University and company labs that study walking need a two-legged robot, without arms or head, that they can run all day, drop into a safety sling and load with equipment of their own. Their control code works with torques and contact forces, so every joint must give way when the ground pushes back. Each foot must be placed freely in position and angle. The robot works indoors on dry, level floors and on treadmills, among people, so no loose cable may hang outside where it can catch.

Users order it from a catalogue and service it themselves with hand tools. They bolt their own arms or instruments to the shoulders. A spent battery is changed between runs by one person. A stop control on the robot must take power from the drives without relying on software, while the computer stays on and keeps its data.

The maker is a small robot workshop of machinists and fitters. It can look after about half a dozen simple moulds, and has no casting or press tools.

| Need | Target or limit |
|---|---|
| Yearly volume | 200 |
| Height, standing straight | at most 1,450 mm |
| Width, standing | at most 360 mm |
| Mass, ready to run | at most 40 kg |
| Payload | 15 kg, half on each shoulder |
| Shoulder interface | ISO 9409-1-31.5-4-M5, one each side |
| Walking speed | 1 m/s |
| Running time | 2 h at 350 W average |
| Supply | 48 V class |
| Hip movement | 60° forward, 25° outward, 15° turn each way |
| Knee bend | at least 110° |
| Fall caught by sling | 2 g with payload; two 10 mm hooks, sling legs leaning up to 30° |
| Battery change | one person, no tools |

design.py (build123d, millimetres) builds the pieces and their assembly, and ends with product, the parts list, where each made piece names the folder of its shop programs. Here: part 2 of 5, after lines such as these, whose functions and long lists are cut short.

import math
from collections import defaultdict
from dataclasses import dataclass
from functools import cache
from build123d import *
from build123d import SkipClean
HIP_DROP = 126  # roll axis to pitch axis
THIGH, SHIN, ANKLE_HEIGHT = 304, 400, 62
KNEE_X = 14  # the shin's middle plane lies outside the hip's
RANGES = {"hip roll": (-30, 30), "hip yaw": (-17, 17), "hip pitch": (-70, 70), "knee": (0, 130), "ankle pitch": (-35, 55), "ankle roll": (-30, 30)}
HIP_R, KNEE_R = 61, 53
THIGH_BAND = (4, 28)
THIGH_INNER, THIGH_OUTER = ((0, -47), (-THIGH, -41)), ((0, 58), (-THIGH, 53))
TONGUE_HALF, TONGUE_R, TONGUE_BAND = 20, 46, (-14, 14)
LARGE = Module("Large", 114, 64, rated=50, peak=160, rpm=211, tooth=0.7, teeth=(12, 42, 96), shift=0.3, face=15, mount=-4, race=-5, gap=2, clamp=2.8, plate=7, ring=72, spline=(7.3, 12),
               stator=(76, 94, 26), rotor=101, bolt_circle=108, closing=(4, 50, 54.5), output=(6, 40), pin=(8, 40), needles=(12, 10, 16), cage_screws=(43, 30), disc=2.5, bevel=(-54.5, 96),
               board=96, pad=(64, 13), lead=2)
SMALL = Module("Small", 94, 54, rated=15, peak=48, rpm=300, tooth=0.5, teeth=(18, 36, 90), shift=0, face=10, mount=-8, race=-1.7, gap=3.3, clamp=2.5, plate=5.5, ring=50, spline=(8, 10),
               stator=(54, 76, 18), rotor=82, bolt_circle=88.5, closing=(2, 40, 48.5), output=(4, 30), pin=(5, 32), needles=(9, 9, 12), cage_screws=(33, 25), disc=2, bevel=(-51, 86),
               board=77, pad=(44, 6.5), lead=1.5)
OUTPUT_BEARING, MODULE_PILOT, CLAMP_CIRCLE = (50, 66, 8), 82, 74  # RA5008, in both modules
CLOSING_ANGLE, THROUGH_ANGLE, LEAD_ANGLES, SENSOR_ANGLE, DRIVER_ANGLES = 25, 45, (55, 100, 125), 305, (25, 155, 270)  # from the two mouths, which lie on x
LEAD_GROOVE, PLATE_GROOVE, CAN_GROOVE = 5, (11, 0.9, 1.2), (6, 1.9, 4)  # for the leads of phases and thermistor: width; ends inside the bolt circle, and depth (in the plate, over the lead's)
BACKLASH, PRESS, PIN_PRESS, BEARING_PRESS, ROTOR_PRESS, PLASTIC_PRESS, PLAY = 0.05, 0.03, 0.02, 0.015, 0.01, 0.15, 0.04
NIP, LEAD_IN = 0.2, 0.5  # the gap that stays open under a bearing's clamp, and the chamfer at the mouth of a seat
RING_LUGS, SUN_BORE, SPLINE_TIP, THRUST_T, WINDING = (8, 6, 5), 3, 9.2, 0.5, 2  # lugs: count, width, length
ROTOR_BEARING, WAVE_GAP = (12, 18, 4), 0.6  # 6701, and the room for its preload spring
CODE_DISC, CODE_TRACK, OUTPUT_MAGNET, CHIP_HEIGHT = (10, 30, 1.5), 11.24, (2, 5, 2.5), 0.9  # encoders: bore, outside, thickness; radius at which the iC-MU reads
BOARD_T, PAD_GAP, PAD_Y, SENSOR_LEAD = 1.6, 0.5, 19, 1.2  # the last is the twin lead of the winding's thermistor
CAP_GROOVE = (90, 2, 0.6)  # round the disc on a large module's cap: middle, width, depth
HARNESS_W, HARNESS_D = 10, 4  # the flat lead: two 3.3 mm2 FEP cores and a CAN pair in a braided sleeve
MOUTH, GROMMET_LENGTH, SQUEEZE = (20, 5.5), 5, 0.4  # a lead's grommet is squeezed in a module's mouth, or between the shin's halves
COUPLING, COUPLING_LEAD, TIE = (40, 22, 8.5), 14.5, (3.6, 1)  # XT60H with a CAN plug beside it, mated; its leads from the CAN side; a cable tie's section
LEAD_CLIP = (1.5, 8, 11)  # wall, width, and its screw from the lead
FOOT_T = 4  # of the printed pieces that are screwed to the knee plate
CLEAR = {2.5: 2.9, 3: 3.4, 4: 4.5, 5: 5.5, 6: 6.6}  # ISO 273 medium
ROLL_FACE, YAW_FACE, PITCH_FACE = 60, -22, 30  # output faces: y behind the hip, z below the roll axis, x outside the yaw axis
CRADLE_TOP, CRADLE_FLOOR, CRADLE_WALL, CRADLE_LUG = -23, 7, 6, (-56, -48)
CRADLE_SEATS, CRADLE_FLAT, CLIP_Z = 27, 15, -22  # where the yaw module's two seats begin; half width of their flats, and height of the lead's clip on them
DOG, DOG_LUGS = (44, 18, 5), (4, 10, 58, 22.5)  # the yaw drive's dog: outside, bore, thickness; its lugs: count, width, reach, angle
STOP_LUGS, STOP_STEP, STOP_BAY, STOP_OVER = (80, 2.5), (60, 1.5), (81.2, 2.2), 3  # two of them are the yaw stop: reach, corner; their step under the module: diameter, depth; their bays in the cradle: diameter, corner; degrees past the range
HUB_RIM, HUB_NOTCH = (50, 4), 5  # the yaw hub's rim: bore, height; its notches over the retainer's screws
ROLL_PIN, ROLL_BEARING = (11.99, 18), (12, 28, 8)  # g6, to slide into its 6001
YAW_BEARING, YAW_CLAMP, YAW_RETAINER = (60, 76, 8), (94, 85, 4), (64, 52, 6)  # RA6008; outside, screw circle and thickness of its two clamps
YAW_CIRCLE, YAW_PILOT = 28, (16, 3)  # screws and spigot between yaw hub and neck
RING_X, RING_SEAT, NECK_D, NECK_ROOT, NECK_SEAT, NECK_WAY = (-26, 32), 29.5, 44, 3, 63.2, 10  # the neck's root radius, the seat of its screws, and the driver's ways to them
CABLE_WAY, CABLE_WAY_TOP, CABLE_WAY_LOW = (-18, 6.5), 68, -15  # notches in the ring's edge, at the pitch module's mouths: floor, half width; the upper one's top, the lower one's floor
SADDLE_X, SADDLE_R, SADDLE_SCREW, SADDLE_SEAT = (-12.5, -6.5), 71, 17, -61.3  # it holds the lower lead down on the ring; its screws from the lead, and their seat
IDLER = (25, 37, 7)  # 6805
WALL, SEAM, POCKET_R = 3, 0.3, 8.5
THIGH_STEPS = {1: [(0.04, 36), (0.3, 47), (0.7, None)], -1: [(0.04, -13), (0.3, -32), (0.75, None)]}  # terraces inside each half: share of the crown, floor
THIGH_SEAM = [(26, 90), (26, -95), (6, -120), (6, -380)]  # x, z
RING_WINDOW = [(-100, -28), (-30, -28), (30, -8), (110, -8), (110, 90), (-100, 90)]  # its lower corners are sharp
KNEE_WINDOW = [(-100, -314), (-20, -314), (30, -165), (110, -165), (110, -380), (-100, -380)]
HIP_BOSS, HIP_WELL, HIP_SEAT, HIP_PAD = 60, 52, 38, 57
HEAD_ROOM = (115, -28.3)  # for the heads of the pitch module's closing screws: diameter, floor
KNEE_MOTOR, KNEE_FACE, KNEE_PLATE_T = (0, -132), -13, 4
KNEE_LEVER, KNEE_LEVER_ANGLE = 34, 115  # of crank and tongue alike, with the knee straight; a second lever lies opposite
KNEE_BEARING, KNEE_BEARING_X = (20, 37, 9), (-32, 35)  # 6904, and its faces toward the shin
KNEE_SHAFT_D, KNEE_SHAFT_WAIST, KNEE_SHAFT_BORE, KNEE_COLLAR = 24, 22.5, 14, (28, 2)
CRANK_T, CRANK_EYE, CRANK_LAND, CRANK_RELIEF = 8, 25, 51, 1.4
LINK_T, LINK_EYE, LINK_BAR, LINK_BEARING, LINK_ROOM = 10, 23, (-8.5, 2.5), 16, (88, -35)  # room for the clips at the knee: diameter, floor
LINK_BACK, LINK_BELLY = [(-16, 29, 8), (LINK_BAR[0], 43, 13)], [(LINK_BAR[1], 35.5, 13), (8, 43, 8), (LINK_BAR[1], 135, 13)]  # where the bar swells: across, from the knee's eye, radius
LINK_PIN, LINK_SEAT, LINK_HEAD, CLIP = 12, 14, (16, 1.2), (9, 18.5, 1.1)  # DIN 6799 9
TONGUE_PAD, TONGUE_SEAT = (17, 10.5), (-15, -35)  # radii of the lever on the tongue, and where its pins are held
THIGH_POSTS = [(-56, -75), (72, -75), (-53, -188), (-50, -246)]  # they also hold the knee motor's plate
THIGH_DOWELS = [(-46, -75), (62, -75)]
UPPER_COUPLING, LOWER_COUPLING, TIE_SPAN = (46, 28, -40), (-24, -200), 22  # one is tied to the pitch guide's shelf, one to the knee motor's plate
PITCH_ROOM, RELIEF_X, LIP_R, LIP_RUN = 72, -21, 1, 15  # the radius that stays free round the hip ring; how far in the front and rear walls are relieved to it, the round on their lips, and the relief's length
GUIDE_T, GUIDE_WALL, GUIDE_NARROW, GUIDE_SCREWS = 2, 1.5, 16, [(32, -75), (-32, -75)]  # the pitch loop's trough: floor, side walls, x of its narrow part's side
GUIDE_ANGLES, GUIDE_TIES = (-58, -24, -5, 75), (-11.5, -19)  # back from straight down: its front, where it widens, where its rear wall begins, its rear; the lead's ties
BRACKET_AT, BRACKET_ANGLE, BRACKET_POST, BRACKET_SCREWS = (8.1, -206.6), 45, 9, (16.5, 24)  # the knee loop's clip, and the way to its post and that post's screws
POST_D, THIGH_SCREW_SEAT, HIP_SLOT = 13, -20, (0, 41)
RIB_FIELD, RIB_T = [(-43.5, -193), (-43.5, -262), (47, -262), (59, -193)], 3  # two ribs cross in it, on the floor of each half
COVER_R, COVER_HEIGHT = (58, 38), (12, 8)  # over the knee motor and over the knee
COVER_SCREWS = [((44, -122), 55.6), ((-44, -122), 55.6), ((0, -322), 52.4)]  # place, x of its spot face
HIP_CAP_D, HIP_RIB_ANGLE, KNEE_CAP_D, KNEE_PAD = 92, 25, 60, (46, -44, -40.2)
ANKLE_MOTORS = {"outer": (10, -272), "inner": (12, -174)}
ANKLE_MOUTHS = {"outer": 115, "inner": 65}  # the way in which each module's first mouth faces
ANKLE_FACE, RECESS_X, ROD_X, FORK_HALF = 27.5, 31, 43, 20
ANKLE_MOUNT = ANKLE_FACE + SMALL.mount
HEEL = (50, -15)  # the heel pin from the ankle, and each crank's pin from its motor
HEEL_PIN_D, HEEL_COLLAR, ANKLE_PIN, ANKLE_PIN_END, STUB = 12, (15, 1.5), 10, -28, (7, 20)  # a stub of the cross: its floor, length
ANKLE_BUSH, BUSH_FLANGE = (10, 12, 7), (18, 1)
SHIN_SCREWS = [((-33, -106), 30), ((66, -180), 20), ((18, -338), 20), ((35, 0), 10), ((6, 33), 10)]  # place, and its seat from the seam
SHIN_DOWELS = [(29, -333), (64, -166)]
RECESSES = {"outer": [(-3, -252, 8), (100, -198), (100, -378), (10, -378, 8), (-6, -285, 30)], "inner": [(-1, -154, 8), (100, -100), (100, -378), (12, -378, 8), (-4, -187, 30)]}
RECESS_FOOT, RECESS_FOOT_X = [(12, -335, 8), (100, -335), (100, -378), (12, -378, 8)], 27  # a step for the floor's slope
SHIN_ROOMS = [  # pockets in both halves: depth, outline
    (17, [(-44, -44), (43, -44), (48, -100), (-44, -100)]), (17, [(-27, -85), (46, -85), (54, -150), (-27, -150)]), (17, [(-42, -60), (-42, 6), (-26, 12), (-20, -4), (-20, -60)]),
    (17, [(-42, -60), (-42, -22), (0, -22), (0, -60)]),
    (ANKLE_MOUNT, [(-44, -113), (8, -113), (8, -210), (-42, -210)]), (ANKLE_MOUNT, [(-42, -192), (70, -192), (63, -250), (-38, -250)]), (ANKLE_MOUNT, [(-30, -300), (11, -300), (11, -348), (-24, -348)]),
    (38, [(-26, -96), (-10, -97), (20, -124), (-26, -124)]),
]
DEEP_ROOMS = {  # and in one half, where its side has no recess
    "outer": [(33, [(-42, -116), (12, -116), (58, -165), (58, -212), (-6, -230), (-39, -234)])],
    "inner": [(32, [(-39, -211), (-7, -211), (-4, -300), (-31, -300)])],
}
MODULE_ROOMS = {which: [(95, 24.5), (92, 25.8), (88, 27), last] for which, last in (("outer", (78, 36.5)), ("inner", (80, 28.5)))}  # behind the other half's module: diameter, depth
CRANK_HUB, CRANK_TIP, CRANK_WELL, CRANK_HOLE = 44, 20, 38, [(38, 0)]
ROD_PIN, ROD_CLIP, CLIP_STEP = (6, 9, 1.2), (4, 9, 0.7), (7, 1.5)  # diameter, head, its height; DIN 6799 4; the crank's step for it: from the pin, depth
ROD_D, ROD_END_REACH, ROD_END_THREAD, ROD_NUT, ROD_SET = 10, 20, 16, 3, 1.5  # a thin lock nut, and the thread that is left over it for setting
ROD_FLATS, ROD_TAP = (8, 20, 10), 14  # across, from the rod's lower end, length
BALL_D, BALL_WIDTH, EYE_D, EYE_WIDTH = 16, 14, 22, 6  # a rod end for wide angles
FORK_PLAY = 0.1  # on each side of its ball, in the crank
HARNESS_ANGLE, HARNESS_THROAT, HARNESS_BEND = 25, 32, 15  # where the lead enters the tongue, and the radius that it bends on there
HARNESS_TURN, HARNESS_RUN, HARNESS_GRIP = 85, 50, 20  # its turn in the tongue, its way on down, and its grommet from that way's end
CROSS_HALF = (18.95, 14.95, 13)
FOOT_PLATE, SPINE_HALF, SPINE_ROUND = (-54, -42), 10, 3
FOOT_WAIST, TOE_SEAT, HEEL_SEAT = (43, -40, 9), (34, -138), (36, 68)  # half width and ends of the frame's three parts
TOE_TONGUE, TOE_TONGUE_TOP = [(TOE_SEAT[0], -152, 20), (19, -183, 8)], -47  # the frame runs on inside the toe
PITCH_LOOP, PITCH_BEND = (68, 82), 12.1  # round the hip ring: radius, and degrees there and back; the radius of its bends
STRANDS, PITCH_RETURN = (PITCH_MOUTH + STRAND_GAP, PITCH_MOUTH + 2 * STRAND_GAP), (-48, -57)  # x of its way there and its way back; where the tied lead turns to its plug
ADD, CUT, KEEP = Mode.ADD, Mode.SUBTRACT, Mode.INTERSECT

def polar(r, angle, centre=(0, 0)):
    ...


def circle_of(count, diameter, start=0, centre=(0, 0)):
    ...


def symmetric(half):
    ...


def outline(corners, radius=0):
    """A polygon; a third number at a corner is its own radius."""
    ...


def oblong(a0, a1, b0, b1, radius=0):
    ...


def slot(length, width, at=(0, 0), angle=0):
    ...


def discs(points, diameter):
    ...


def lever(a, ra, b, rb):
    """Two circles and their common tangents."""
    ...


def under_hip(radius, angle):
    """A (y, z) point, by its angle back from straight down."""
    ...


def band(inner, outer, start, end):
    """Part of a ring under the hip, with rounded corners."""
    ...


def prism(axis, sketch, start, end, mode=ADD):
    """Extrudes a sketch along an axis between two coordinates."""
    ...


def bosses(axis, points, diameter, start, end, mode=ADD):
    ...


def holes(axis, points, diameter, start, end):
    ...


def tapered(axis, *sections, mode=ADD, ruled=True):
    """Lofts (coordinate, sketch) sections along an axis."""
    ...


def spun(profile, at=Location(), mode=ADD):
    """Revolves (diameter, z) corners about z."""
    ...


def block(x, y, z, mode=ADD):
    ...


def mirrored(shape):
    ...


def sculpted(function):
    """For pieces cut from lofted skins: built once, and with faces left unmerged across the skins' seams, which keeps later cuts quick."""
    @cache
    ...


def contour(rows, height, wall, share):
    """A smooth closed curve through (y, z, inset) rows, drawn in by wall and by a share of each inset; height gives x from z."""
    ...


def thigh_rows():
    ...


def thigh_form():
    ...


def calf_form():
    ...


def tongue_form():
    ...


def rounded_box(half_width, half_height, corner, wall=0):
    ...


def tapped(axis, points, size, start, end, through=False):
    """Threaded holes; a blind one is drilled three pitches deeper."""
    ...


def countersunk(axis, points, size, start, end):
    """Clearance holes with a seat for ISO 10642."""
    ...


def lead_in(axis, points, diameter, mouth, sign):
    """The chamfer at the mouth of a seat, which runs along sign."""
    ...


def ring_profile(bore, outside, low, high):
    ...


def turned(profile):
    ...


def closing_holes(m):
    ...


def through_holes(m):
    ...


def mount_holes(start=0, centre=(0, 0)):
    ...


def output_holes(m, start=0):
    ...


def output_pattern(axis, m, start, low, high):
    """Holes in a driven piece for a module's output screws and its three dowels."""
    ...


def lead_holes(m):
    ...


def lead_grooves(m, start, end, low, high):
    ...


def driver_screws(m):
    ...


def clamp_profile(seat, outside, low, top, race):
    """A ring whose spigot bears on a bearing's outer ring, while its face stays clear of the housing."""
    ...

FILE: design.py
def can_profile(m):
    (_, seat, width), outside = ROTOR_BEARING, m.diameter
    fins = [c for k in range(5 if m is LARGE else 0) for z in [m.plate_z - 7 - 6 * k] for c in ((outside, z), (outside - 1, z), (outside - 1, z - 2), (outside, z - 2))]
    return [(m.bore + 0.6, m.plate_z), (outside, m.plate_z), *fins, (outside, m.cap_z), (m.bore - PLAY, m.cap_z), (m.bore - PLAY, m.board_z + 0.3), (m.bore - PLAY - 0.6, m.board_z),
            (seat - 3, m.board_z), (seat - 3, m.bulkhead_z - width), (seat, m.bulkhead_z - width), (seat, m.bulkhead_z - 0.3), (seat + 0.6, m.bulkhead_z),
            (m.bore, m.bulkhead_z), (m.bore, m.plate_z - 0.3)]


def can_shelf(m):
    """All that lies lower than the board's three posts; the bridge is cooled through a pad on it."""
    edge = m.bore / 2 - 2
    with BuildSketch(mode=Mode.PRIVATE) as sketch:
        Circle(edge)
        for spot, angle in zip(driver_screws(m), DRIVER_ANGLES):
            add(slot(27, 7, polar(10, angle, spot), angle), mode=CUT)
        fillet(sketch.vertices().filter_by(lambda v: abs(math.hypot(v.X, v.Y) - edge) < 0.01 and abs(v.Y) > 1), 3.2)
    return sketch.sketch


def mouths(m):
    return oblong(-m.diameter / 2 - 6, m.diameter / 2 + 6, -MOUTH[0] / 2, MOUTH[0] / 2)


def can_pocket(m):
    """Room for the code disc, the leads and the tall parts, round the bearing's boss."""
    with BuildSketch(mode=Mode.PRIVATE) as sketch:
        add(can_shelf(m))
        add(oblong(-m.bore, m.bore, 0, m.bore), mode=CUT)
        add(mouths(m))
        Circle(CODE_DISC[1] / 2 + 3.5)
        Circle(ROTOR_BEARING[1] / 2 + 2.5, mode=CUT)
    return sketch.sketch


def make_can(m):
    with BuildPart() as piece:
        spun(can_profile(m))
        prism("z", can_shelf(m), m.board_z + PAD_GAP, m.board_z, CUT)
        holes("z", [(0, 0)], CODE_DISC[1], m.code_z + 0.5, m.board_z)
        prism("z", can_pocket(m), m.web_z, m.board_z, CUT)
        holes("z", closing_holes(m) + through_holes(m) + lead_holes(m), CLEAR[3], m.plate_z, m.board_z)
        lead_grooves(m, *CAN_GROOVE[:2], m.plate_z, m.plate_z - CAN_GROOVE[2])
        tapped("z", driver_screws(m), 2.5, m.board_z, m.board_z + 5.2)
    return piece.part


def cap_profile(m, spigot=False):
    rear, floor, (start, bevel) = -m.length, 1.5 - m.length + (m is LARGE), m.bevel
    middle = [(IDLER[0] + 3, rear), (IDLER[0] + 3, rear - 1.5), (IDLER[0], rear - 1.5), (IDLER[0], rear - 8), (IDLER[0] - 1, rear - 8.5), (0, rear - 8.5)] if spigot else [(0, rear)]
    rim = [(bevel, rear)] if m is LARGE else [(bevel, rear + 0.6), (bevel - 4, rear + 0.6), (bevel - 4, rear)]
    return [(0, floor), (m.bore - 12, floor), (m.bore - 12, floor + 1.2), (m.bore - 5, floor + 1.2), (m.bore - 5, m.board_z), (m.bore + 0.06, m.board_z), (m.bore + 0.06, m.cap_z), (m.diameter, m.cap_z),
            (m.diameter, start), *rim, *middle]


def cap_grooves(m):
    """The stator's leads bend inward in a groove of two steps: its end, inside the bolt circle, and its floor."""
    return [(CAN_GROOVE[1], m.board_z - 1.5), (CAN_GROOVE[1] + 2, m.lead_z - m.lead / 2 - 0.2)]


def make_cap(m, spigot=False):
    """Covers the driver; the hip pitch module's cap has a spigot for the thigh's idler bearing."""
    with BuildPart() as piece:
        spun(cap_profile(m, spigot))
        screws = closing_holes(m) + through_holes(m)
        holes("z", screws, CLEAR[3], m.cap_z, -m.length)
        for x, y in screws:  # notches for their heads
            prism("z", slot(18, 6, (x * (1 + 12 / m.bolt_circle), y * (1 + 12 / m.bolt_circle)), math.degrees(math.atan2(y, x))), -m.closing[2], -m.length, CUT)
        prism("z", mouths(m), m.cap_z, m.board_z, CUT)
        for end, floor in cap_grooves(m):
            lead_grooves(m, 8, end, m.cap_z, floor)
        if m is LARGE:
            middle, width, depth = CAP_GROOVE
            spun(ring_profile(middle - width, middle + width, -m.length, depth - m.length), mode=CUT)
    return piece.part


def make_stator(m):
    """Laminations and windings."""
    bore, outside, length = m.stator
    with BuildPart() as piece:
        spun(ring_profile(bore, outside, m.stack_z - length, m.stack_z))
        spun(ring_profile(bore + 3, outside - 3, m.stack_z - length - WINDING, m.stack_z + WINDING))
    return piece.part


def make_magnet_ring(m):
    return turned(ring_profile(m.stator[1] + 0.8, m.rotor, m.disc_z - 1, m.stack_z))


def make_gap_pad(m):
    with BuildPart() as piece:
        block((-m.pad[0] / 2, m.pad[0] / 2), (PAD_Y, PAD_Y + m.pad[1]), (0, PAD_GAP + 0.1))
    return piece.part


def make_driver_board(m):
    with BuildPart() as piece:
        bosses("z", [(0, 0)], m.board, 0, BOARD_T)
        holes("z", driver_screws(m), 2.7, 0, BOARD_T)
    return piece.part


def make_grommet(blind=False):
    """The lead runs along z."""
    with BuildPart() as piece:
        prism("z", rounded_box(*[(size + SQUEEZE) / 2 for size in MOUTH], 0.5), -GROMMET_LENGTH / 2, GROMMET_LENGTH / 2)
        if not blind:
            prism("z", slot(HARNESS_W, HARNESS_D), -GROMMET_LENGTH, GROMMET_LENGTH, CUT)
    return piece.part


def make_coupling():
    """It lies along x, with its CAN plugs on z = 0."""
    (length, width, thickness), small = COUPLING, 2 * COUPLING_LEAD - COUPLING[1]
    with BuildPart() as piece:
        prism("x", oblong(-thickness / 2, thickness / 2, 0, width, 0.5), -length / 2, length / 2)
        for s in (1, -1):
            block((s * (length / 2 - 5), s * length), (-thickness, thickness), (0, small), CUT)
    return piece.part


def make_tie(width, height):
    """Drawn tight round a section across x."""
    band, thickness = TIE
    with BuildPart() as piece:
        prism("x", rounded_box(width / 2 + thickness, height / 2 + thickness, thickness) - oblong(-width / 2, width / 2, -height / 2, height / 2), -band / 2, band / 2)
        block((-band / 2 - 0.7, band / 2 + 0.7), (-2.5, 2.5), (height / 2 + thickness, height / 2 + 4))
    return piece.part


def make_lead_clip():
    """It stands on z = 0, and the lead runs along y."""
    wall, width, reach = LEAD_CLIP
    with BuildPart() as piece:
        prism("y", oblong(-HARNESS_W / 2 - wall, HARNESS_W / 2 + wall, 0, HARNESS_D + 2 * wall, 2) + oblong(0, reach + 4, 0, wall), -width / 2, width / 2)
        prism("y", slot(HARNESS_W, HARNESS_D, (0, wall + HARNESS_D / 2)), -width, width, CUT)
        holes("z", [(reach, 0)], CLEAR[3], 0, wall)
    return piece.part


# ================================================================ hip
YAW_TOP = CRADLE_TOP - CRADLE_FLOOR  # of the bearing that carries the leg
YAW_LOW = YAW_TOP - YAW_BEARING[2]
CRADLE_FOOT, NECK_TOP = YAW_LOW - 1, HIP_DROP + YAW_LOW + NIP
DOG_FLOOR = YAW_FACE - DOG[2] - 0.5  # of the hub and of the stop's bays, just clear of the dog


def cradle_screws():
    return [(x, -y) for x, y in through_holes(SMALL)]


def yaw_clamp_screws():
    return circle_of(8, YAW_CLAMP[1])


def retainer_screws():
    return circle_of(8, YAW_RETAINER[1])


def neck_screws():
    return circle_of(6, YAW_CIRCLE, 30)


def neck_dowel():
    return [(YAW_CIRCLE / 2, 0)]


def cradle_ring():
    """Round the yaw module, with a flat on each side."""
    radius = SMALL.diameter / 2 + 1
    x, y = polar(radius, 2 * math.degrees(math.atan(CRADLE_FLAT / radius)))
    return discs([(0, 0)], 2 * radius) + outline(symmetric([(x, y), (radius, CRADLE_FLAT), (radius, -CRADLE_FLAT), (x, -y)]))


def cradle_seats():
    """The screws of the roll module are reached between them."""
    return cradle_ring() - oblong(-CRADLE_SEATS, CRADLE_SEATS, -60, 60)


def clip_screw(s):
    """On the flat at the side s, which is the inner one in the other leg."""
    return [(-s * LEAD_CLIP[2], CLIP_Z)]


def stop_bays():
    """The dog's two long lugs swing in these, and their flanks meet the bays' ends."""
    (_, width, _, angle), (diameter, corner), turn = DOG_LUGS, STOP_BAY, RANGES["hip yaw"][1] + STOP_OVER
    with BuildSketch(mode=Mode.PRIVATE) as sketch:
        for middle in (angle, angle + 180):
            add(outline([polar(width / 2, middle + s * (turn + 90), polar(reach, middle + s * turn)) for s, reach in ((-1, 20), (-1, 60), (1, 60), (1, 20))]))
        Circle(diameter / 2, mode=KEEP)
        fillet(sketch.vertices().filter_by(lambda v: math.hypot(v.X, v.Y) > diameter / 2 - 0.01), corner)
    return sketch.sketch


def make_cradle():
    """Turns on the roll module's output and carries the yaw module and, under it, the bearing that the leg hangs on; a pin in its front lug runs in the pelvis."""
    top, mount, back, half, flat = CRADLE_TOP, YAW_FACE - SMALL.mount, ROLL_FACE - CRADLE_WALL, LARGE.output[1] / 2 + 6, SMALL.diameter / 2 + 1
    with BuildSketch() as floor:
        add(cradle_ring())
        add(oblong(-half, half, 0, ROLL_FACE))
        add(oblong(-17, 17, CRADLE_LUG[0], 0))
        fillet(floor.vertices().filter_by(lambda v: 30 < abs(v.Y) < 47 and 1 < abs(v.X) < half + 1), 6.5)
    with BuildPart() as piece:
        prism("z", floor.sketch, YAW_TOP, top)
        bosses("z", [(0, 0)], SMALL.diameter + 2, YAW_TOP, CRADLE_FOOT)
        prism("z", cradle_seats(), top, mount)
        holes("z", [(0, 0)], MODULE_PILOT, top, mount)
        lead_in("z", [(0, 0)], MODULE_PILOT, mount, -1)
        holes("z", [(0, 0)], YAW_BEARING[1] - 5, YAW_TOP, top)
        prism("z", stop_bays(), DOG_FLOOR, top, CUT)
        holes("z", [(0, 0)], YAW_BEARING[1], YAW_TOP, CRADLE_FOOT)
        lead_in("z", [(0, 0)], YAW_BEARING[1], CRADLE_FOOT, 1)
        prism("y", outline([(-half, top, 0), (half, top, 0), (half, half, half - 1), (-half, half, half - 1)]), back, ROLL_FACE)
        prism("y", outline([(-17, top, 0), (17, top, 0), (17, -12, 0), (9, 10, 8), (-9, 10, 8), (-17, -12, 0)]), *CRADLE_LUG)
        output_pattern("y", LARGE, 90, back, ROLL_FACE)
        holes("y", [(0, 0)], ROLL_PIN[0] - PIN_PRESS, *CRADLE_LUG)
        holes("y", [spot for spot in output_holes(LARGE, 90) if spot[1] < -1], 7, *CRADLE_LUG)  # ways for the driver
        tapped("z", cradle_screws(), 3, mount, mount - 6)
        for s in (1, -1):
            tapped("x", clip_screw(s), 3, s * flat, s * (flat - 5.5))
        tapped("z", yaw_clamp_screws(), 3, CRADLE_FOOT, CRADLE_FOOT + 7)
    return piece.part


def yaw_clamp_profile():
    return clamp_profile(YAW_BEARING[1], YAW_CLAMP[0], CRADLE_FOOT - NIP, CRADLE_FOOT - YAW_CLAMP[2], YAW_LOW)


def make_yaw_clamp():
    with BuildPart() as piece:
        spun(yaw_clamp_profile())
        countersunk("z", yaw_clamp_screws(), 3, CRADLE_FOOT - YAW_CLAMP[2], CRADLE_FOOT)
    return piece.part


def yaw_hub_profile():
    top, low, seat, pilot, (bore, height) = DOG_FLOOR, YAW_LOW + NIP, YAW_BEARING[0], YAW_PILOT[0] - PLAY, HUB_RIM
    return [(0, top), (bore, top), (bore, top + height), (YAW_RETAINER[0], top + height), (YAW_RETAINER[0], YAW_TOP), (seat, YAW_TOP), (seat, low + 0.4), (seat - 0.8, low), (pilot, low),
            (pilot, low - YAW_PILOT[1] + 0.3), (pilot - 0.6, low - YAW_PILOT[1]), (0, low - YAW_PILOT[1])]


def dog_lugs(reach, width):
    count, _, _, angle = DOG_LUGS
    with BuildSketch(mode=Mode.PRIVATE) as sketch:
        for k in range(count // 2):
            Rectangle(reach, width, rotation=angle + 360 * k / count)
    return sketch.sketch


def dog_flanks(width):
    """A point on each flank, where lug and slot overlap."""
    count, _, reach, angle = DOG_LUGS
    turns = [angle + 360 * k / count for k in range(count)]
    return [(*polar(width / 2, turn + s * 90, polar((HUB_RIM[0] + reach) / 4, turn)), YAW_FACE - DOG[2] + 2) for turn in turns for s in (1, -1)]


def make_yaw_dog():
    """Bolted and dowelled to the yaw module's output. Its lugs slide into the hub's slots, so the module lifts off, and its bearing takes none of the leg's load.
    Two lugs run on through the hub's rim, and stop the leg on the cradle before its lead comes taut."""
    (outside, bore, thickness), (_, width, reach, angle) = DOG, DOG_LUGS
    with BuildSketch() as blank:
        Circle(outside / 2)
        add(dog_lugs(reach, width - PLAY))
        RectangleRounded(STOP_LUGS[0], width - PLAY, STOP_LUGS[1], rotation=angle)
        fillet(blank.vertices().filter_by(lambda v: abs(math.hypot(v.X, v.Y) - outside / 2) < 0.01 and abs(v.Y) > 1), 3.2)
    with BuildPart() as piece:
        prism("z", blank.sketch, YAW_FACE - thickness, YAW_FACE)
        spun(ring_profile(STOP_STEP[0], STOP_BAY[0], YAW_FACE - STOP_STEP[1], YAW_FACE), mode=CUT)
        holes("z", [(0, 0)], bore, YAW_FACE - thickness, YAW_FACE)
        output_pattern("z", SMALL, 90, YAW_FACE - thickness, YAW_FACE)
        countersunk("z", output_holes(SMALL, 90), 4, YAW_FACE - thickness, YAW_FACE)
    return piece.part


def make_yaw_hub():
    """Runs in the cradle's bearing. It stands clear of the dog's face and takes only torque from it, by the slots in its rim."""
    top, low = YAW_FACE, YAW_LOW + NIP
    with BuildPart() as piece:
        spun(yaw_hub_profile())
        prism("z", dog_lugs(YAW_RETAINER[0] + 16, DOG_LUGS[1]), yaw_hub_profile()[0][1], top, CUT)
        holes("z", retainer_screws(), HUB_NOTCH, yaw_hub_profile()[0][1], top)
        holes("z", neck_dowel(), 4 - PIN_PRESS, top, low)
        tapped("z", neck_screws(), 5, low, top, True)
        tapped("z", retainer_screws(), 4, low, top, True)
    return piece.part


def retainer_profile():
    return ring_profile(NECK_D + 0.6, YAW_RETAINER[0], YAW_LOW - YAW_RETAINER[2], YAW_LOW)


def make_yaw_retainer():
    with BuildPart() as piece:
        spun(retainer_profile())
        holes("z", retainer_screws(), CLEAR[4], YAW_LOW, YAW_LOW - YAW_RETAINER[2])
    return piece.part


def neck_pad():
    """A flat for the neck to stand on, which runs tangent into the ring."""
    corner = (NECK_D / 2 + 4, HIP_R + 0.5)
    angle = math.degrees(math.atan2(corner[1], corner[0]) - math.acos(HIP_R / math.hypot(*corner)))
    return outline(symmetric([polar(HIP_R - 2, angle), polar(HIP_R, angle), corner]))

def cable_notches():
    """Each with its floor."""
    floor, half = CABLE_WAY
    return [(oblong(-half, half, HIP_R - 16, CABLE_WAY_TOP, half - 0.2), floor), (oblong(-MOUTH[0] / 2, MOUTH[0] / 2, -HIP_R - 10, 16 - HIP_R, half - 0.2), CABLE_WAY_LOW)]


def saddle_screws():
    return [(sum(SADDLE_X) / 2, s * SADDLE_SCREW) for s in (1, -1)]


def make_hip_ring():
    """The dark band of the hip: it hangs from the yaw hub by its solid neck, which six long screws draw against the hub, and holds the pitch module."""
    lip, pad = PITCH_FACE + LARGE.mount, HIP_R + 0.5
    with BuildPart() as piece:
        bosses("x", [(0, 0)], 2 * HIP_R, *RING_X)
        prism("x", neck_pad(), *RING_X)
        bosses("z", [(0, 0)], NECK_D, HIP_R, NECK_TOP)
        fillet(piece.edges().filter_by(GeomType.CIRCLE).filter_by(lambda e: abs(e.arc_center.Z - pad) < 0.01), NECK_ROOT)
        holes("x", [(0, 0)], LARGE.diameter + 0.2, RING_X[0], lip)
        holes("x", [(0, 0)], MODULE_PILOT, lip, RING_X[1])
        holes("x", mount_holes(90), CLEAR[4], lip, RING_X[1])
        holes("x", mount_holes(90), 7.5, RING_SEAT, RING_X[1])
        holes("z", neck_screws(), NECK_WAY, -HIP_R - 1, 0)
        holes("z", neck_screws(), 9, 0, NECK_SEAT)
        holes("z", neck_screws(), CLEAR[5], NECK_SEAT, NECK_TOP)
        holes("z", neck_dowel(), 4 + PLAY, NECK_TOP - 7, NECK_TOP)
        holes("z", [(0, 0)], YAW_PILOT[0], NECK_TOP - YAW_PILOT[1] - 1, NECK_TOP)
        tapped("z", saddle_screws(), 3, -HIP_R, 0, True)
        for notch, floor in cable_notches():
            prism("x", notch, RING_X[0], floor, CUT)
    return piece.part


def make_lead_saddle():
    """Holds the lead flat on the ring, where it has bent over from the module's lower mouth, so that this bend stays still and passes under the thigh's lip."""
    half, toe, roof = HARNESS_W / 2 + 0.2, SADDLE_SCREW + 4, PITCH_LOOP[0] + HARNESS_D / 2
    with BuildPart() as piece:
        prism("x", outline(symmetric([(toe, 0), (toe, SADDLE_SEAT), (SADDLE_SCREW - 4, SADDLE_SEAT), (half + 1.5, -SADDLE_R)])), *SADDLE_X)
        bosses("x", [(0, 0)], 2 * SADDLE_R, *SADDLE_X, KEEP)
        holes("x", [(0, 0)], 2 * HIP_R, *SADDLE_X)
        prism("x", oblong(-half, half, -roof, 0, HARNESS_D / 2), *SADDLE_X, CUT)
        holes("z", saddle_screws(), CLEAR[3], 0, SADDLE_SEAT)
    return piece.part


# ================================================================ thigh
def face_x(face, z):
    (z0, x0), (z1, x1) = face
    return x0 + (x1 - x0) * (z - z0) / (z1 - z0)


def thigh_side(sign, gap=SEAM):
    """What lies outside (1) or inside (-1) the thigh's stepped seam."""
    seam = [(x + sign * gap, z) for x, z in THIGH_SEAM]
    return outline([*seam, (sign * 100, seam[-1][1]), (sign * 100, seam[0][1])])


def post_outlines():
    """Screw posts, two of them with a dowel."""
    with BuildSketch(mode=Mode.PRIVATE) as sketch:
        add(discs(THIGH_POSTS, POST_D))
        for post, pin in zip(THIGH_POSTS, THIGH_DOWELS):
            add(lever(post, POST_D / 2, pin, 4.5))
    return sketch.sketch


def thigh_room(share, z=(-400, 100), front=-100):
    """The thigh's outline, drawn in by the wall and a share of the crown, between limits; its corners have a cutter's radius."""
    with BuildSketch(mode=Mode.PRIVATE) as room:
        make_face((Plane.YZ.location.inverse() * contour(thigh_rows(), lambda _: 0, WALL - SEAM, share)).edges())
        for beyond in (oblong(-200, front, -500, 200), oblong(-200, 200, -500, z[0]), oblong(-200, 200, z[1], 200)):
            add(beyond, mode=CUT)
        if corners := room.vertices().filter_by(lambda v: min(abs(v.Y - limit) for limit in z) < 1e-3):
            fillet(corners, POCKET_R)
    return room.sketch


def rib_bays():
    """The four triangles between the crossed ribs."""
    corners = [Vector(corner) for corner in RIB_FIELD]
    middle = sum(corners, Vector()) / 4
    bays = []
    for a, b in zip(corners, corners[1:] + corners[:1]):
        inward = ((a + b) / 2 - middle).normalized() * RIB_T * 0.75
        along = (b - a).normalized() * RIB_T * 0.75
        bays.append(outline([(p.X, p.Y) for p in (a + along, b - along, middle + inward)], POCKET_R))
    return bays


def thigh_bays(share, ribbed=False):
    """Bays between the posts and the ways that join them, each with its lowest z."""
    rows, half, foot = sorted({z for _, z in THIGH_POSTS}, reverse=True), POST_D / 2, RIB_FIELD[1][1]
    bays = [(thigh_room(share, (low + half, high - half)), max(low, -THIGH - 40)) for high, low in zip([100, *rows], [*rows, -400])]
    upper = oblong(THIGH_DOWELS[0][0] + 4.5, THIGH_DOWELS[1][0] - 4.5, rows[0] - 10, rows[0] + 10), rows[1]
    if ribbed:
        return [*bays[:2], upper, *[(bay, -THIGH - 40) for bay in (*rib_bays(), thigh_room(share, (-400, foot - RIB_T)))]]
    return [*bays, upper, (thigh_room(share, (rows[2] - 25, rows[1] + 25), THIGH_POSTS[3][0] + half), -THIGH - 40)]


def thigh_floor(sign, z):
    return round(face_x(THIGH_OUTER if sign > 0 else THIGH_INNER, z) - sign * (WALL - SEAM), 1)


def relieved_window():
    """The ring's window, with room for the pitch lead and its saddle in the front and the rear wall, each of which ends in a rounded lip."""
    front, *middle, rear = RING_WINDOW[:4]
    ahead, behind = [way * math.degrees(math.acos(-sill / PITCH_ROOM)) for way, (_, sill) in ((-1, front), (1, rear))]
    front_lip, rear_lip = under_hip(PITCH_ROOM, ahead), under_hip(PITCH_ROOM, behind)
    return outline([front, (*front_lip, LIP_R), polar(LIP_RUN, ahead, front_lip), *middle, polar(-LIP_RUN, behind, rear_lip), (*rear_lip, LIP_R), rear, *RING_WINDOW[4:]])


def thigh_blank(sign):
    """The outer (1) or inner (-1) half, pocketed in terraces."""
    knee = [(0, -THIGH)]
    with BuildPart(mode=Mode.PRIVATE) as piece:
        add(thigh_form())
        prism("y", thigh_side(sign), -120, 120, KEEP)
        with BuildPart(mode=CUT):
            for share, floor in THIGH_STEPS[sign]:
                for bay, low in [(thigh_room(share), 0)] if floor == KNEE_FACE else thigh_bays(share, not floor):
                    prism("x", bay, -sign * 40, floor or thigh_floor(sign, low))
            if sign > 0:
                bosses("x", [KNEE_MOTOR], LARGE.diameter + 2, 0, thigh_floor(1, THIGH_POSTS[2][1]))
            else:
                bosses("x", knee, LINK_ROOM[0], 0, LINK_ROOM[1])
                bosses("x", [(0, 0)], HEAD_ROOM[0], RING_X[0], HEAD_ROOM[1])
        if sign < 0:
            prism("x", relieved_window(), RELIEF_X, RING_X[1] + 1, CUT)
        prism("x", outline(RING_WINDOW), RING_X[0] - 1, RING_X[1] + 1 if sign > 0 else RELIEF_X, CUT)
        prism("x", outline(KNEE_WINDOW), KNEE_X - TONGUE_HALF - 1, KNEE_X + TONGUE_HALF + 1, CUT)
        bosses("x", knee, KNEE_BEARING[1] + 8, KNEE_BEARING_X[sign > 0], thigh_floor(sign, -THIGH))
    return piece.part


def bearing_seat(spot, sizes, mouth, sign):
    """A blind seat along x, whose floor is relieved under the inner ring."""
    holes("x", [spot], sizes[1] - BEARING_PRESS, mouth, mouth + sign * sizes[2])
    lead_in("x", [spot], sizes[1] - BEARING_PRESS, mouth, sign)
    holes("x", [spot], (sizes[0] + sizes[1]) // 2, mouth, mouth + sign * (sizes[2] + 0.5))


def thigh_vent():
    return slot(84, 44, (0, KNEE_MOTOR[1] - 14), 90)


@sculpted
def make_left_outer_thigh():
    mount = KNEE_FACE - LARGE.mount
    with BuildPart() as piece:
        add(thigh_blank(1), clean=False)
        prism("x", post_outlines(), mount, THIGH_BAND[1])
        bosses("x", [(0, 0)], HIP_BOSS, PITCH_FACE, HIP_PAD - 1)
        holes("x", [(0, 0)], HIP_CAP_D + 1, HIP_PAD, 70)
        holes("x", [(0, 0)], HIP_WELL, HIP_SEAT, 70)
        output_pattern("x", LARGE, 90, PITCH_FACE, HIP_SEAT)
        prism("x", thigh_vent(), 50, 70, CUT)  # lets the knee motor breathe
        bearing_seat((0, -THIGH), KNEE_BEARING, KNEE_BEARING_X[1], 1)
        tapped("x", THIGH_POSTS, 5, mount, mount + 12)
        holes("x", THIGH_DOWELS, 4 - PIN_PRESS, mount, mount + 8)
        for spot, pad in COVER_SCREWS:
            holes("x", [spot], 10, pad, 70)
            tapped("x", [spot], 3, pad, pad - 5, spot[0] != 0)
    return piece.part


@sculpted
def make_left_inner_thigh():
    idler, (pad, top, ring) = PITCH_FACE - LARGE.length - 1.5, KNEE_PAD
    with BuildPart() as piece:
        add(thigh_blank(-1), clean=False)
        bosses("x", [(0, 0)], IDLER[1] + 8, idler, thigh_floor(-1, 0))
        holes("x", [(0, -THIGH)], KNEE_CAP_D + 1, ring, -60)
        bosses("x", [(0, -THIGH)], pad, ring, top)
        prism("x", slot(11, 5, HIP_SLOT, 90), -40, -60, CUT)
        bearing_seat((0, 0), IDLER, idler, -1)
        bearing_seat((0, -THIGH), KNEE_BEARING, KNEE_BEARING_X[0], -1)
        holes("x", THIGH_POSTS, CLEAR[5], 0, -30)
        holes("x", THIGH_POSTS, 9, THIGH_SCREW_SEAT, -60)
        holes("x", THIGH_DOWELS, 4 + PLAY, KNEE_FACE, KNEE_FACE - 6)
    return piece.part


@sculpted
def make_right_outer_thigh():
    return mirrored(make_left_outer_thigh())


@sculpted
def make_right_inner_thigh():
    return mirrored(make_left_inner_thigh())


def bracket_screws():
    return [polar(reach, BRACKET_ANGLE, BRACKET_AT) for reach in BRACKET_SCREWS]


def tie_slots(y):
    """Where the two ties of a coupling pass, along y."""
    return [(at - TIE[0] / 2 - 0.7, at + TIE[0] / 2 + 0.7) for at in (y - TIE_SPAN / 2, y + TIE_SPAN / 2)]


def make_knee_plate():
    """Carries the knee module, the pitch loop's guide, the knee loop's bracket and, on a lobe, the lower coupling; it is clamped between the posts of the two thigh halves."""
    (y, z), edge = LOWER_COUPLING, COUPLING[2] / 2
    with BuildSketch() as blank:
        add(discs([KNEE_MOTOR], LARGE.diameter + 6))
        for post in THIGH_POSTS[:3]:
            add(lever(KNEE_MOTOR, 46, post, 8))
        add(lever(THIGH_POSTS[2], 8, THIGH_POSTS[3], POST_D / 2))
        for spot in (*GUIDE_SCREWS, *bracket_screws(), polar(BRACKET_POST, BRACKET_ANGLE, BRACKET_AT)):
            add(lever(KNEE_MOTOR, 40, spot, 6))
        add(oblong(y - TIE_SPAN / 2 - 6, y + TIE_SPAN / 2 + 6, z - edge, KNEE_MOTOR[1], 2))
        for ends in tie_slots(y):
            add(oblong(*ends, z + edge, z + edge + TIE[0], 0.5), mode=CUT)
        add(discs([KNEE_MOTOR], MODULE_PILOT), mode=CUT)
    with BuildPart() as piece:
        prism("z", blank.sketch, 0, KNEE_PLATE_T)
        holes("z", mount_holes(90, KNEE_MOTOR), CLEAR[4], 0, KNEE_PLATE_T)
        holes("z", THIGH_POSTS, CLEAR[5], 0, KNEE_PLATE_T)
        holes("z", THIGH_DOWELS, 4 + PLAY, 0, KNEE_PLATE_T)
        tapped("z", GUIDE_SCREWS + bracket_screws(), 3, 0, KNEE_PLATE_T, True)
    return piece.part


def make_left_pitch_guide():
    """A trough under the hip ring, in which the pitch loop rolls, walled off from the knee's drive. Between its two side walls the lead is tied to its floor;
    a shelf beside it carries the lead's coupling."""
    (front, widens, wall, rear), (x, y, z) = GUIDE_ANGLES, UPPER_COUPLING
    foot, outside, side, shelf, edge = KNEE_FACE + KNEE_PLATE_T, PITCH_ROOM + GUIDE_T, STRANDS[1] + HARNESS_W / 2, z - COUPLING_LEAD, COUPLING[2] / 2
    with BuildPart() as piece:
        prism("x", band(PITCH_ROOM, outside, front, rear), foot, GUIDE_NARROW)
        prism("x", band(PITCH_ROOM, outside, widens, rear), GUIDE_NARROW, side)
        prism("x", band(HIP_R + 1, outside, front, widens), GUIDE_NARROW - GUIDE_WALL, GUIDE_NARROW)
        prism("x", band(HIP_R + 1, outside, wall, rear), side, side + GUIDE_WALL)
        for spot in GUIDE_SCREWS:
            prism("x", lever(spot, 4.5, (0, 0), 24) - discs([(0, 0)], 2 * PITCH_ROOM + GUIDE_T), foot, foot + FOOT_T)
        holes("x", GUIDE_SCREWS, CLEAR[3], foot, foot + FOOT_T)
        for angle in GUIDE_TIES:
            prism("x", band(PITCH_ROOM - 1, outside + 1, angle - 2, angle + 2), side - HARNESS_W, side - HARNESS_W - 2 * TIE[1], CUT)
        block((side + GUIDE_WALL, x + edge), (y - TIE_SPAN / 2 - 6, y + TIE_SPAN / 2 + 6), (shelf - KNEE_PLATE_T, shelf))
        for ends in tie_slots(y):
            block((x - edge - 2 * TIE[1], x - edge), ends, (shelf - KNEE_PLATE_T, shelf), CUT)
    return piece.part


def make_right_pitch_guide():
    return mirrored(make_left_pitch_guide())


BRACKET_SEAT, BRACKET_CLIP = LEAD_CLIP[0] + HARNESS_D / 2, COUPLING_LEAD + LEAD_CLIP[2]


def make_lead_bracket():
    """A post on the knee plate, for the clip that grips the knee loop ahead of its plug. The lead passes along y, over the origin."""
    half, screws = BRACKET_POST / 2, [(x, 0) for x in BRACKET_SCREWS]
    with BuildPart() as piece:
        block((BRACKET_SEAT, BRACKET_SEAT + BRACKET_POST), (-half, half), (0, BRACKET_CLIP + half))
        prism("z", lever((BRACKET_POST, 0), half, screws[1], half), 0, FOOT_T)
        holes("z", screws, CLEAR[3], 0, FOOT_T)
        holes("x", [(0, BRACKET_CLIP)], 2.3, BRACKET_SEAT, BRACKET_SEAT + BRACKET_POST)
    return piece.part


def lever_pins(angle=0, centre=(0, 0)):
    return circle_of(2, 2 * KNEE_LEVER, angle, centre)


def double_lever(hub, eye, angle=0):
    with BuildSketch(mode=Mode.PRIVATE) as sketch:
        for pin in lever_pins(angle):
            add(lever((0, 0), hub, pin, eye))
    return sketch.sketch


def make_knee_crank():
    """One link pulls while the other pushes, so the module's bearing and the knee's take no force from the torque."""
    with BuildPart() as piece:
        prism("z", double_lever(28, CRANK_EYE / 2), CRANK_RELIEF, CRANK_T)
        bosses("z", [(0, 0)], CRANK_LAND, 0, CRANK_RELIEF)
        output_pattern("z", LARGE, 0, 0, CRANK_T)
        countersunk("z", output_holes(LARGE), 6, CRANK_T, 0)
        holes("z", lever_pins(), LINK_SEAT, 0, CRANK_T)
    return piece.part


def link_eyes():
    return [(0, 0), (0, -THIGH - KNEE_MOTOR[1])]


def make_knee_link():
    """Its bar lies to one side, so that it clears the knee shaft with the knee straight or folded. Just past straight the rear link lands on that shaft
    as the knee's stop, and the bar swells for this load."""
    (back, belly), knee = LINK_BAR, link_eyes()[1][1]
    with BuildSketch() as blank:
        add(discs(link_eyes(), LINK_EYE))
        add(outline([(back, 0), (belly, 0), *[(x, knee + y, r) for x, y, r in LINK_BELLY[::-1]], (belly, knee), (back, knee), *[(x, knee + y, r) for x, y, r in LINK_BACK]]))
        fillet(blank.vertices().filter_by(lambda v: 1 < min(-v.Y, v.Y - knee) < LINK_EYE / 2), 6.5)
    with BuildPart() as piece:
        prism("z", blank.sketch, -LINK_T / 2, LINK_T / 2)
        holes("z", link_eyes(), LINK_BEARING, -LINK_T, LINK_T)
    return piece.part


CRANK_PIN_SEAT, TONGUE_PIN_SEAT = CRANK_T - CRANK_RELIEF, TONGUE_SEAT[0] - TONGUE_SEAT[1]
LINK_JOURNAL = (0.3, LINK_T + 0.7)  # from the lever's face


def link_pin_profile(seat):
    """From under the head: the length that is pressed in, the journal (h5, for needles), and the groove for the clip."""
    (head, height), pressed, (start, end) = LINK_HEAD, LINK_SEAT + PRESS, [seat + z for z in LINK_JOURNAL]
    groove = end + CLIP[2] + 0.05
    return [(0, -height), (head, -height), (head, 0), (pressed, 0), (pressed, start - 0.3), (pressed - 0.6, start), (LINK_PIN, start), (LINK_PIN, end), (CLIP[0], end), (CLIP[0], groove),
            (LINK_PIN, groove), (LINK_PIN, groove + 0.9), (LINK_PIN - 0.8, groove + 1.3), (0, groove + 1.3)]


def make_crank_pin():
    return turned(link_pin_profile(CRANK_PIN_SEAT))


def make_tongue_pin():
    return turned(link_pin_profile(TONGUE_PIN_SEAT))


def knee_shaft_profile():
    """It is pressed into the inner half of the shin until its collar lands on the seam; the outer half slides on."""
    (low, high), (journal, _, width), (collar, height) = KNEE_BEARING_X, KNEE_BEARING, KNEE_COLLAR
    tight, free, pad = KNEE_SHAFT_D + PRESS, KNEE_SHAFT_D - PRESS, KNEE_X + TONGUE_SEAT[1]
    return [(KNEE_SHAFT_BORE, high + width), (journal - 1, high + width), (journal, high + width - 0.5), (journal, high), (free - 1, high), (free, high - 0.5), (free, KNEE_X + height), (collar, KNEE_X + height),
            (collar, KNEE_X), (tight, KNEE_X), (tight, pad + 2), (KNEE_SHAFT_WAIST, pad), (KNEE_SHAFT_WAIST, low), (journal, low), (journal, low - width + 0.5), (journal - 1, low - width), (KNEE_SHAFT_BORE, low - width)]


def make_knee_shaft():
    return turned(knee_shaft_profile())


def cover_section(inset, share, lift=0.0):
    """The long cover's outline, drawn in by inset, at a share of its height over the thigh's side."""
    z = (KNEE_MOTOR[1], -THIGH)
    x = [face_x(THIGH_OUTER, z[k]) + share * COVER_HEIGHT[k] + lift for k in (0, 1)]
    plane = Plane((x[0], 0, z[0]), x_dir=(0, 1, 0), z_dir=(z[0] - z[1], 0, x[1] - x[0]))
    return (plane * lever((0, 0), COVER_R[0] - inset, (0, z[1] - z[0]), COVER_R[1] - inset)).face()


def make_thigh_cover():
    with BuildPart() as piece:
        loft([cover_section(0, 0, 0.1), cover_section(1, 0.3), cover_section(7, 0.75), cover_section(17, 1)], ruled=True)
        loft([cover_section(2.5, 0, -1), cover_section(3, 0.25, -0.5), cover_section(8, 0.75, -2), cover_section(17, 1, -2)], ruled=True, mode=CUT)
        for spot, pad in COVER_SCREWS:
            bosses("x", [spot], 9, pad, pad + (9 if spot[0] else 7))
            holes("x", [spot], CLEAR[3], pad, 75)
            holes("x", [spot], 6.2, pad + 4, 75)
        for row in range(6):  # triangular vents, which shrink toward the knee
            size, z = 7.5 - 0.8 * row, KNEE_MOTOR[1] + 6 - 16.5 * row
            for s in (1, -1):
                prism("x", outline([(s * (10 + size), z), (s * (10 - size), z + 0.8 * size), (s * (10 - size), z - 0.8 * size)]), 60, 75, CUT)
                if row < 5:
                    prism("x", outline([(s * (13 - size), z - 8.2), (s * (11 + size), z - 8.2 + 0.7 * size), (s * (11 + size), z - 8.2 - 0.7 * size)]), 60, 75, CUT)
    return piece.part


def make_hip_cap():
    """Covers the pitch output's screws; the rib is a grip to twist it off by."""
    with BuildPart() as piece:
        spun([(0, 5), (HIP_CAP_D - 5, 5), (HIP_CAP_D, 3), (HIP_CAP_D, 0), (HIP_WELL + PLASTIC_PRESS, 0), (HIP_WELL + PLASTIC_PRESS, -7), (HIP_WELL - 1, -8), (HIP_WELL - 3, -8), (HIP_WELL - 3, 2), (0, 2)])
        tapered("z", (4, oblong(-41, 41, -14, 14)), (9.5, oblong(-32, 32, -8, 8)))
    return piece.part


def make_knee_cap():
    return turned([(0, 2), (KNEE_CAP_D - 14, 2), (KNEE_CAP_D - 4, 0.6), (KNEE_CAP_D, -2), (KNEE_CAP_D, -3.5), (KNEE_PAD[0] + 0.6, -3.5), (KNEE_PAD[0] + 0.6, 0), (0, 0)])


# ================================================================ shin
def ankle_screws(which):
    return circle_of(4, SMALL.bolt_circle, ANKLE_MOUTHS[which] + THROUGH_ANGLE, ANKLE_MOTORS[which])


def fork_gap():
    return outline([(-FORK_HALF, -SHIN - 30, 0), (FORK_HALF, -SHIN - 30, 0), (FORK_HALF, -SHIN + 46, 12), (-FORK_HALF, -SHIN + 46, 12)])


def harness_line():
    """The lead's way into the tongue: the throat, the corner that it rounds, and its end."""
    throat = polar(HARNESS_THROAT, HARNESS_ANGLE)
    reach, heading = HARNESS_BEND * math.tan(math.radians(HARNESS_TURN / 2)), HARNESS_ANGLE + 180 + HARNESS_TURN
    corner = polar(-reach, HARNESS_ANGLE, throat)
    return throat, corner, polar(reach + HARNESS_RUN, heading, corner)


def harness_way():
    """A mouth that flares between two round posts, so that the lead keeps its radius at every angle of the knee, and a channel round the lower post."""
    (throat, _, end), half = harness_line(), MOUTH[1] / 2
    upper, lower = (polar(HARNESS_BEND, HARNESS_ANGLE + side, throat) for side in (90, -90))
    first, last = HARNESS_ANGLE + 90, HARNESS_ANGLE + 90 + HARNESS_TURN
    with BuildSketch(mode=Mode.PRIVATE) as way:
        add(outline([upper, lower, polar(24, HARNESS_ANGLE, lower), polar(24, HARNESS_ANGLE, upper)]))
        add(discs([lower], 2 * (HARNESS_BEND + half)) & outline([lower, polar(40, first, lower), polar(40, last, lower)]))
        add(lever(polar(HARNESS_BEND, last, lower), half, end, half))
        add(discs([upper, lower], 2 * (HARNESS_BEND - half)), mode=CUT)
    return way.sketch


def harness_grip():
    """Where the lead's grommet sits, and the way that the lead runs there."""
    heading = HARNESS_ANGLE + 180 + HARNESS_TURN
    return polar(-HARNESS_GRIP, heading, harness_line()[2]), heading


def lead_room():
    """In the outer half, where the lead leaves the inner module."""
    return discs([polar(SMALL.diameter / 2 - 2, ANKLE_MOUTHS["inner"], ANKLE_MOTORS["inner"])], HARNESS_W + 6)


def grommet_seat():
    return slot(GROMMET_LENGTH + MOUTH[1], MOUTH[1], *harness_grip())


@cache
def shin_form():
    with BuildPart(mode=Mode.PRIVATE) as form:
        add(calf_form())
        add(tongue_form())
    return form.part


def shin_half(sign):
    """The outer (1) or inner (-1) half."""
    (which, other), mount, pins = ("outer", "inner")[::sign], sign * ANKLE_MOUNT, lever_pins(KNEE_LEVER_ANGLE)
    hub, knee, screws = [ANKLE_MOTORS[which]], [(0, 0)], [spot for spot, _ in SHIN_SCREWS]
    with BuildPart() as piece:
        add(shin_form(), clean=False)
        block((0, sign * 70), (-80, 110), (70, -SHIN - 40), KEEP)
        if sign < 0:
            prism("x", double_lever(*TONGUE_PAD, KNEE_LEVER_ANGLE), *TONGUE_SEAT)
        prism("x", outline(RECESSES[which]), sign * RECESS_X, sign * 60, CUT)  # crank and rod swing in it
        prism("x", outline(RECESS_FOOT), sign * RECESS_FOOT_X, sign * 60, CUT)
        prism("y", fork_gap(), -60, 70, CUT)
        with BuildPart(mode=CUT):
            for depth, room in SHIN_ROOMS + DEEP_ROOMS[which]:
                prism("x", outline(room, 6.5), 0, sign * depth)
            bosses("x", ANKLE_MOTORS.values(), SMALL.diameter + 1, 0, mount)
            for diameter, depth in MODULE_ROOMS[which]:
                bosses("x", [ANKLE_MOTORS[other]], diameter, 0, sign * depth)
            prism("x", harness_way(), 0, sign * (HARNESS_W + 1) / 2)
            prism("x", grommet_seat(), 0, sign * MOUTH[0] / 2)
            if sign > 0:
                prism("x", lead_room(), 0, mount)
        holes("x", hub, CRANK_HUB + 3, 0, sign * 60)
        holes("x", hub, MODULE_PILOT, mount, sign * (ANKLE_FACE + SMALL.clamp_z + 0.4))
        lead_in("x", hub, MODULE_PILOT, mount, sign)
        tapped("x", ankle_screws(which), 3, mount, mount + sign * 6)
        holes("x", [(0, -SHIN)], ANKLE_BUSH[1], 0, sign * (sum(STUB) + 0.4))
        holes("x", SHIN_DOWELS, 4 + (PLAY if sign > 0 else -PIN_PRESS), 0, sign * (8 + 0.5 * (sign > 0)))
        if sign > 0:
            holes("x", knee, KNEE_COLLAR[0] + 1, 0, KNEE_COLLAR[1] + 0.2)
            holes("x", screws, CLEAR[4], 0, 60)
            for spot, depth in SHIN_SCREWS:
                holes("x", [spot], 7.5, depth, 60)
        else:
            holes("x", pins, LINK_SEAT, 0, -40)
            holes("x", pins, LINK_HEAD[0] + 1, 0, TONGUE_SEAT[0])
            tapped("x", screws, 4, 0, -12)
        holes("x", knee, KNEE_SHAFT_D, -40, 40)
        lead_in("x", knee, KNEE_SHAFT_D, (KNEE_COLLAR[1] + 0.2) * (sign > 0), sign)
    return piece.part


@sculpted
def make_left_outer_shin():
    return shin_half(1)


@sculpted
def make_left_inner_shin():
    return shin_half(-1)


@sculpted
def make_right_outer_shin():
    return mirrored(make_left_outer_shin())


@sculpted
def make_right_inner_shin():
    return mirrored(make_left_inner_shin())


# ================================================================ ankle and foot
CRANK_R, CRANK_ANGLE = math.hypot(*HEEL), math.degrees(math.atan2(HEEL[1], HEEL[0]))
FORK = [ROD_X - ANKLE_FACE + s * BALL_WIDTH / 2 for s in (-1, 1)]  # the crank's fork, from the output face
ROD_PIN_GRIP = BALL_WIDTH + 8 - CLIP_STEP[1] + 0.1

def crank_fork():
    low, high = FORK[0] - FORK_PLAY, FORK[1] + FORK_PLAY
    return outline([(27, low, 5), (72, low, 0), (72, high, 0), (27, high, 5)])


def clip_step():
    return oblong(CRANK_R - CLIP_STEP[0], CRANK_R + CRANK_TIP, -CRANK_TIP, CRANK_TIP)


def rod_pin_profile():
    """From under its head, on the crank's outer cheek, to the groove for the clip, behind the inner one."""
    (shank, head, height), (groove, _, thickness) = ROD_PIN, ROD_CLIP
    grip, shank = ROD_PIN_GRIP, shank + PIN_PRESS
    end = grip + thickness + 0.05
    return [(0, -height), (head, -height), (head, 0), (shank, 0), (shank, grip), (groove, grip), (groove, end), (shank - 0.2, end), (shank - 0.2, end + 0.5), (shank - 0.8, end + 0.8), (0, end + 0.8)]


def make_rod_pin():
    return turned(rod_pin_profile())


def make_ankle_crank():
    with BuildPart() as piece:
        bosses("z", [(0, 0)], CRANK_HUB, 0, FORK[0] - 4)
        prism("z", lever((0, 0), CRANK_HUB / 2, (CRANK_R, 0), CRANK_TIP / 2), FORK[0] - 4, FORK[1] + 4)
        prism("y", crank_fork(), -30, 30, CUT)
        holes("z", [(0, 0)], CRANK_WELL, 9, FORK[1] + 4)
        output_pattern("z", SMALL, 0, 0, 9)
        holes("z", [(CRANK_R, 0)], ROD_PIN[0], 0, FORK[1] + 4)
        prism("z", clip_step(), 0, FORK[0] - 4 + CLIP_STEP[1], CUT)
        holes("z", CRANK_HOLE, 4, 0, FORK[1] + 4)
    return piece.part


def make_crank_cap():
    with BuildPart() as piece:
        spun([(0, 0), (CRANK_WELL - 3, 0), (CRANK_WELL - 3, -6), (CRANK_WELL - 0.8, -6), (CRANK_WELL + PLASTIC_PRESS, -5), (CRANK_WELL + PLASTIC_PRESS, 0), (CRANK_HUB - 2, 0), (CRANK_HUB - 2, 0.9), (30, 1.9), (16, 2.5), (0, 2.7)])
    return piece.part


def rod_span(which):
    return math.dist(ANKLE_MOTORS[which], (0, -SHIN))


def rod_profile(which):
    half = rod_span(which) / 2 - ROD_END_REACH - ROD_SET - ROD_NUT
    return [(0, half), (ROD_D - 1, half), (ROD_D, half - 0.5), (ROD_D, 0.5 - half), (ROD_D - 1, -half), (0, -half)]


def rod_flats(which):
    """Where the spanner holds the rod while its nuts are locked."""
    _, start, length = ROD_FLATS
    return oblong(-ROD_D, ROD_D, start - rod_profile(which)[0][1], start + length - rod_profile(which)[0][1])


def make_rod(which):
    half = rod_profile(which)[0][1]
    with BuildPart() as piece:
        spun(rod_profile(which))
        for s in (1, -1):
            tapped("z", [(0, 0)], 6, s * half, s * (half - ROD_TAP))
            prism("x", rod_flats(which), s * ROD_FLATS[0] / 2, s * ROD_D, CUT)
    return piece.part


def make_rod_end_eye():
    with BuildPart() as piece:
        bosses("x", [(0, 0)], EYE_D, -EYE_WIDTH / 2, EYE_WIDTH / 2)
        spun([(0, -9), (EYE_WIDTH - 0.4, -9), (EYE_WIDTH - 0.4, -12), (ROD_D - 1, -16), (ROD_D - 1, -ROD_END_REACH), (6, -ROD_END_REACH), (6, -ROD_END_REACH - ROD_END_THREAD), (0, -ROD_END_REACH - ROD_END_THREAD)])
        Sphere(BALL_D / 2 + PLAY, rotation=(0, 90, 0), mode=CUT)
    return piece.part


def make_rod_end_ball():
    with BuildPart() as piece:
        Sphere(BALL_D / 2, rotation=(0, 90, 0))
        block((-BALL_WIDTH / 2 + 0.5, BALL_WIDTH / 2 - 0.5), (-10, 10), (-10, 10), KEEP)
        bosses("x", [(0, 0)], 8.4, -BALL_WIDTH / 2, BALL_WIDTH / 2)
        holes("x", [(0, 0)], 6 + PLAY, -10, 10)
    return piece.part


def heel_pin_profile():
    """It is pressed in until its collar lands on the foot's spine; the end that goes through first is thinner."""
    half, body, lead, (collar, height) = ROD_X - BALL_WIDTH / 2, HEEL_PIN_D + PRESS, HEEL_PIN_D - 0.1, HEEL_COLLAR
    return [(0, half), (lead - 3, half), (lead, half - 3), (lead, SPINE_HALF + height), (collar, SPINE_HALF + height), (collar, SPINE_HALF), (body, SPINE_HALF), (body, -SPINE_HALF),
            (lead, -SPINE_HALF - 1), (lead, 3 - half), (lead - 3, -half), (0, -half)]


def make_heel_pin():
    half = heel_pin_profile()[0][1]
    with BuildPart() as piece:
        spun(heel_pin_profile())
        for s in (1, -1):
            tapped("z", [(0, 0)], 6, s * half, s * (half - 13))
    return piece.part


def make_ankle_cross():
    """Its two stubs are pressed down to the floors of their holes."""
    x, y, z = CROSS_HALF
    with BuildPart() as piece:
        prism("x", oblong(-y, y, -z, z, 4), -x, x)
        holes("y", [(0, 0)], ANKLE_BUSH[1], -y, y)
        for s in (1, -1):
            holes("x", [(0, 0)], ANKLE_PIN - PIN_PRESS, s * STUB[0], s * x)
            lead_in("x", [(0, 0)], ANKLE_PIN - PIN_PRESS, s * x, -s)
    return piece.part


def make_bush():
    (bore, outside, length), (flange, height) = ANKLE_BUSH, BUSH_FLANGE
    return turned([(bore + PLAY, 0), (flange, 0), (flange, height), (outside + PRESS, height), (outside + PRESS, length), (bore + PLAY, length)])


def toe_pocket():
    """The plan of the room for the frame in the toe shoe."""
    return outline(symmetric([(TOE_SEAT[0] + 0.1, 0, 0), *[(x + 0.1, y - 0.1, r) for x, y, r in TOE_TONGUE]]))
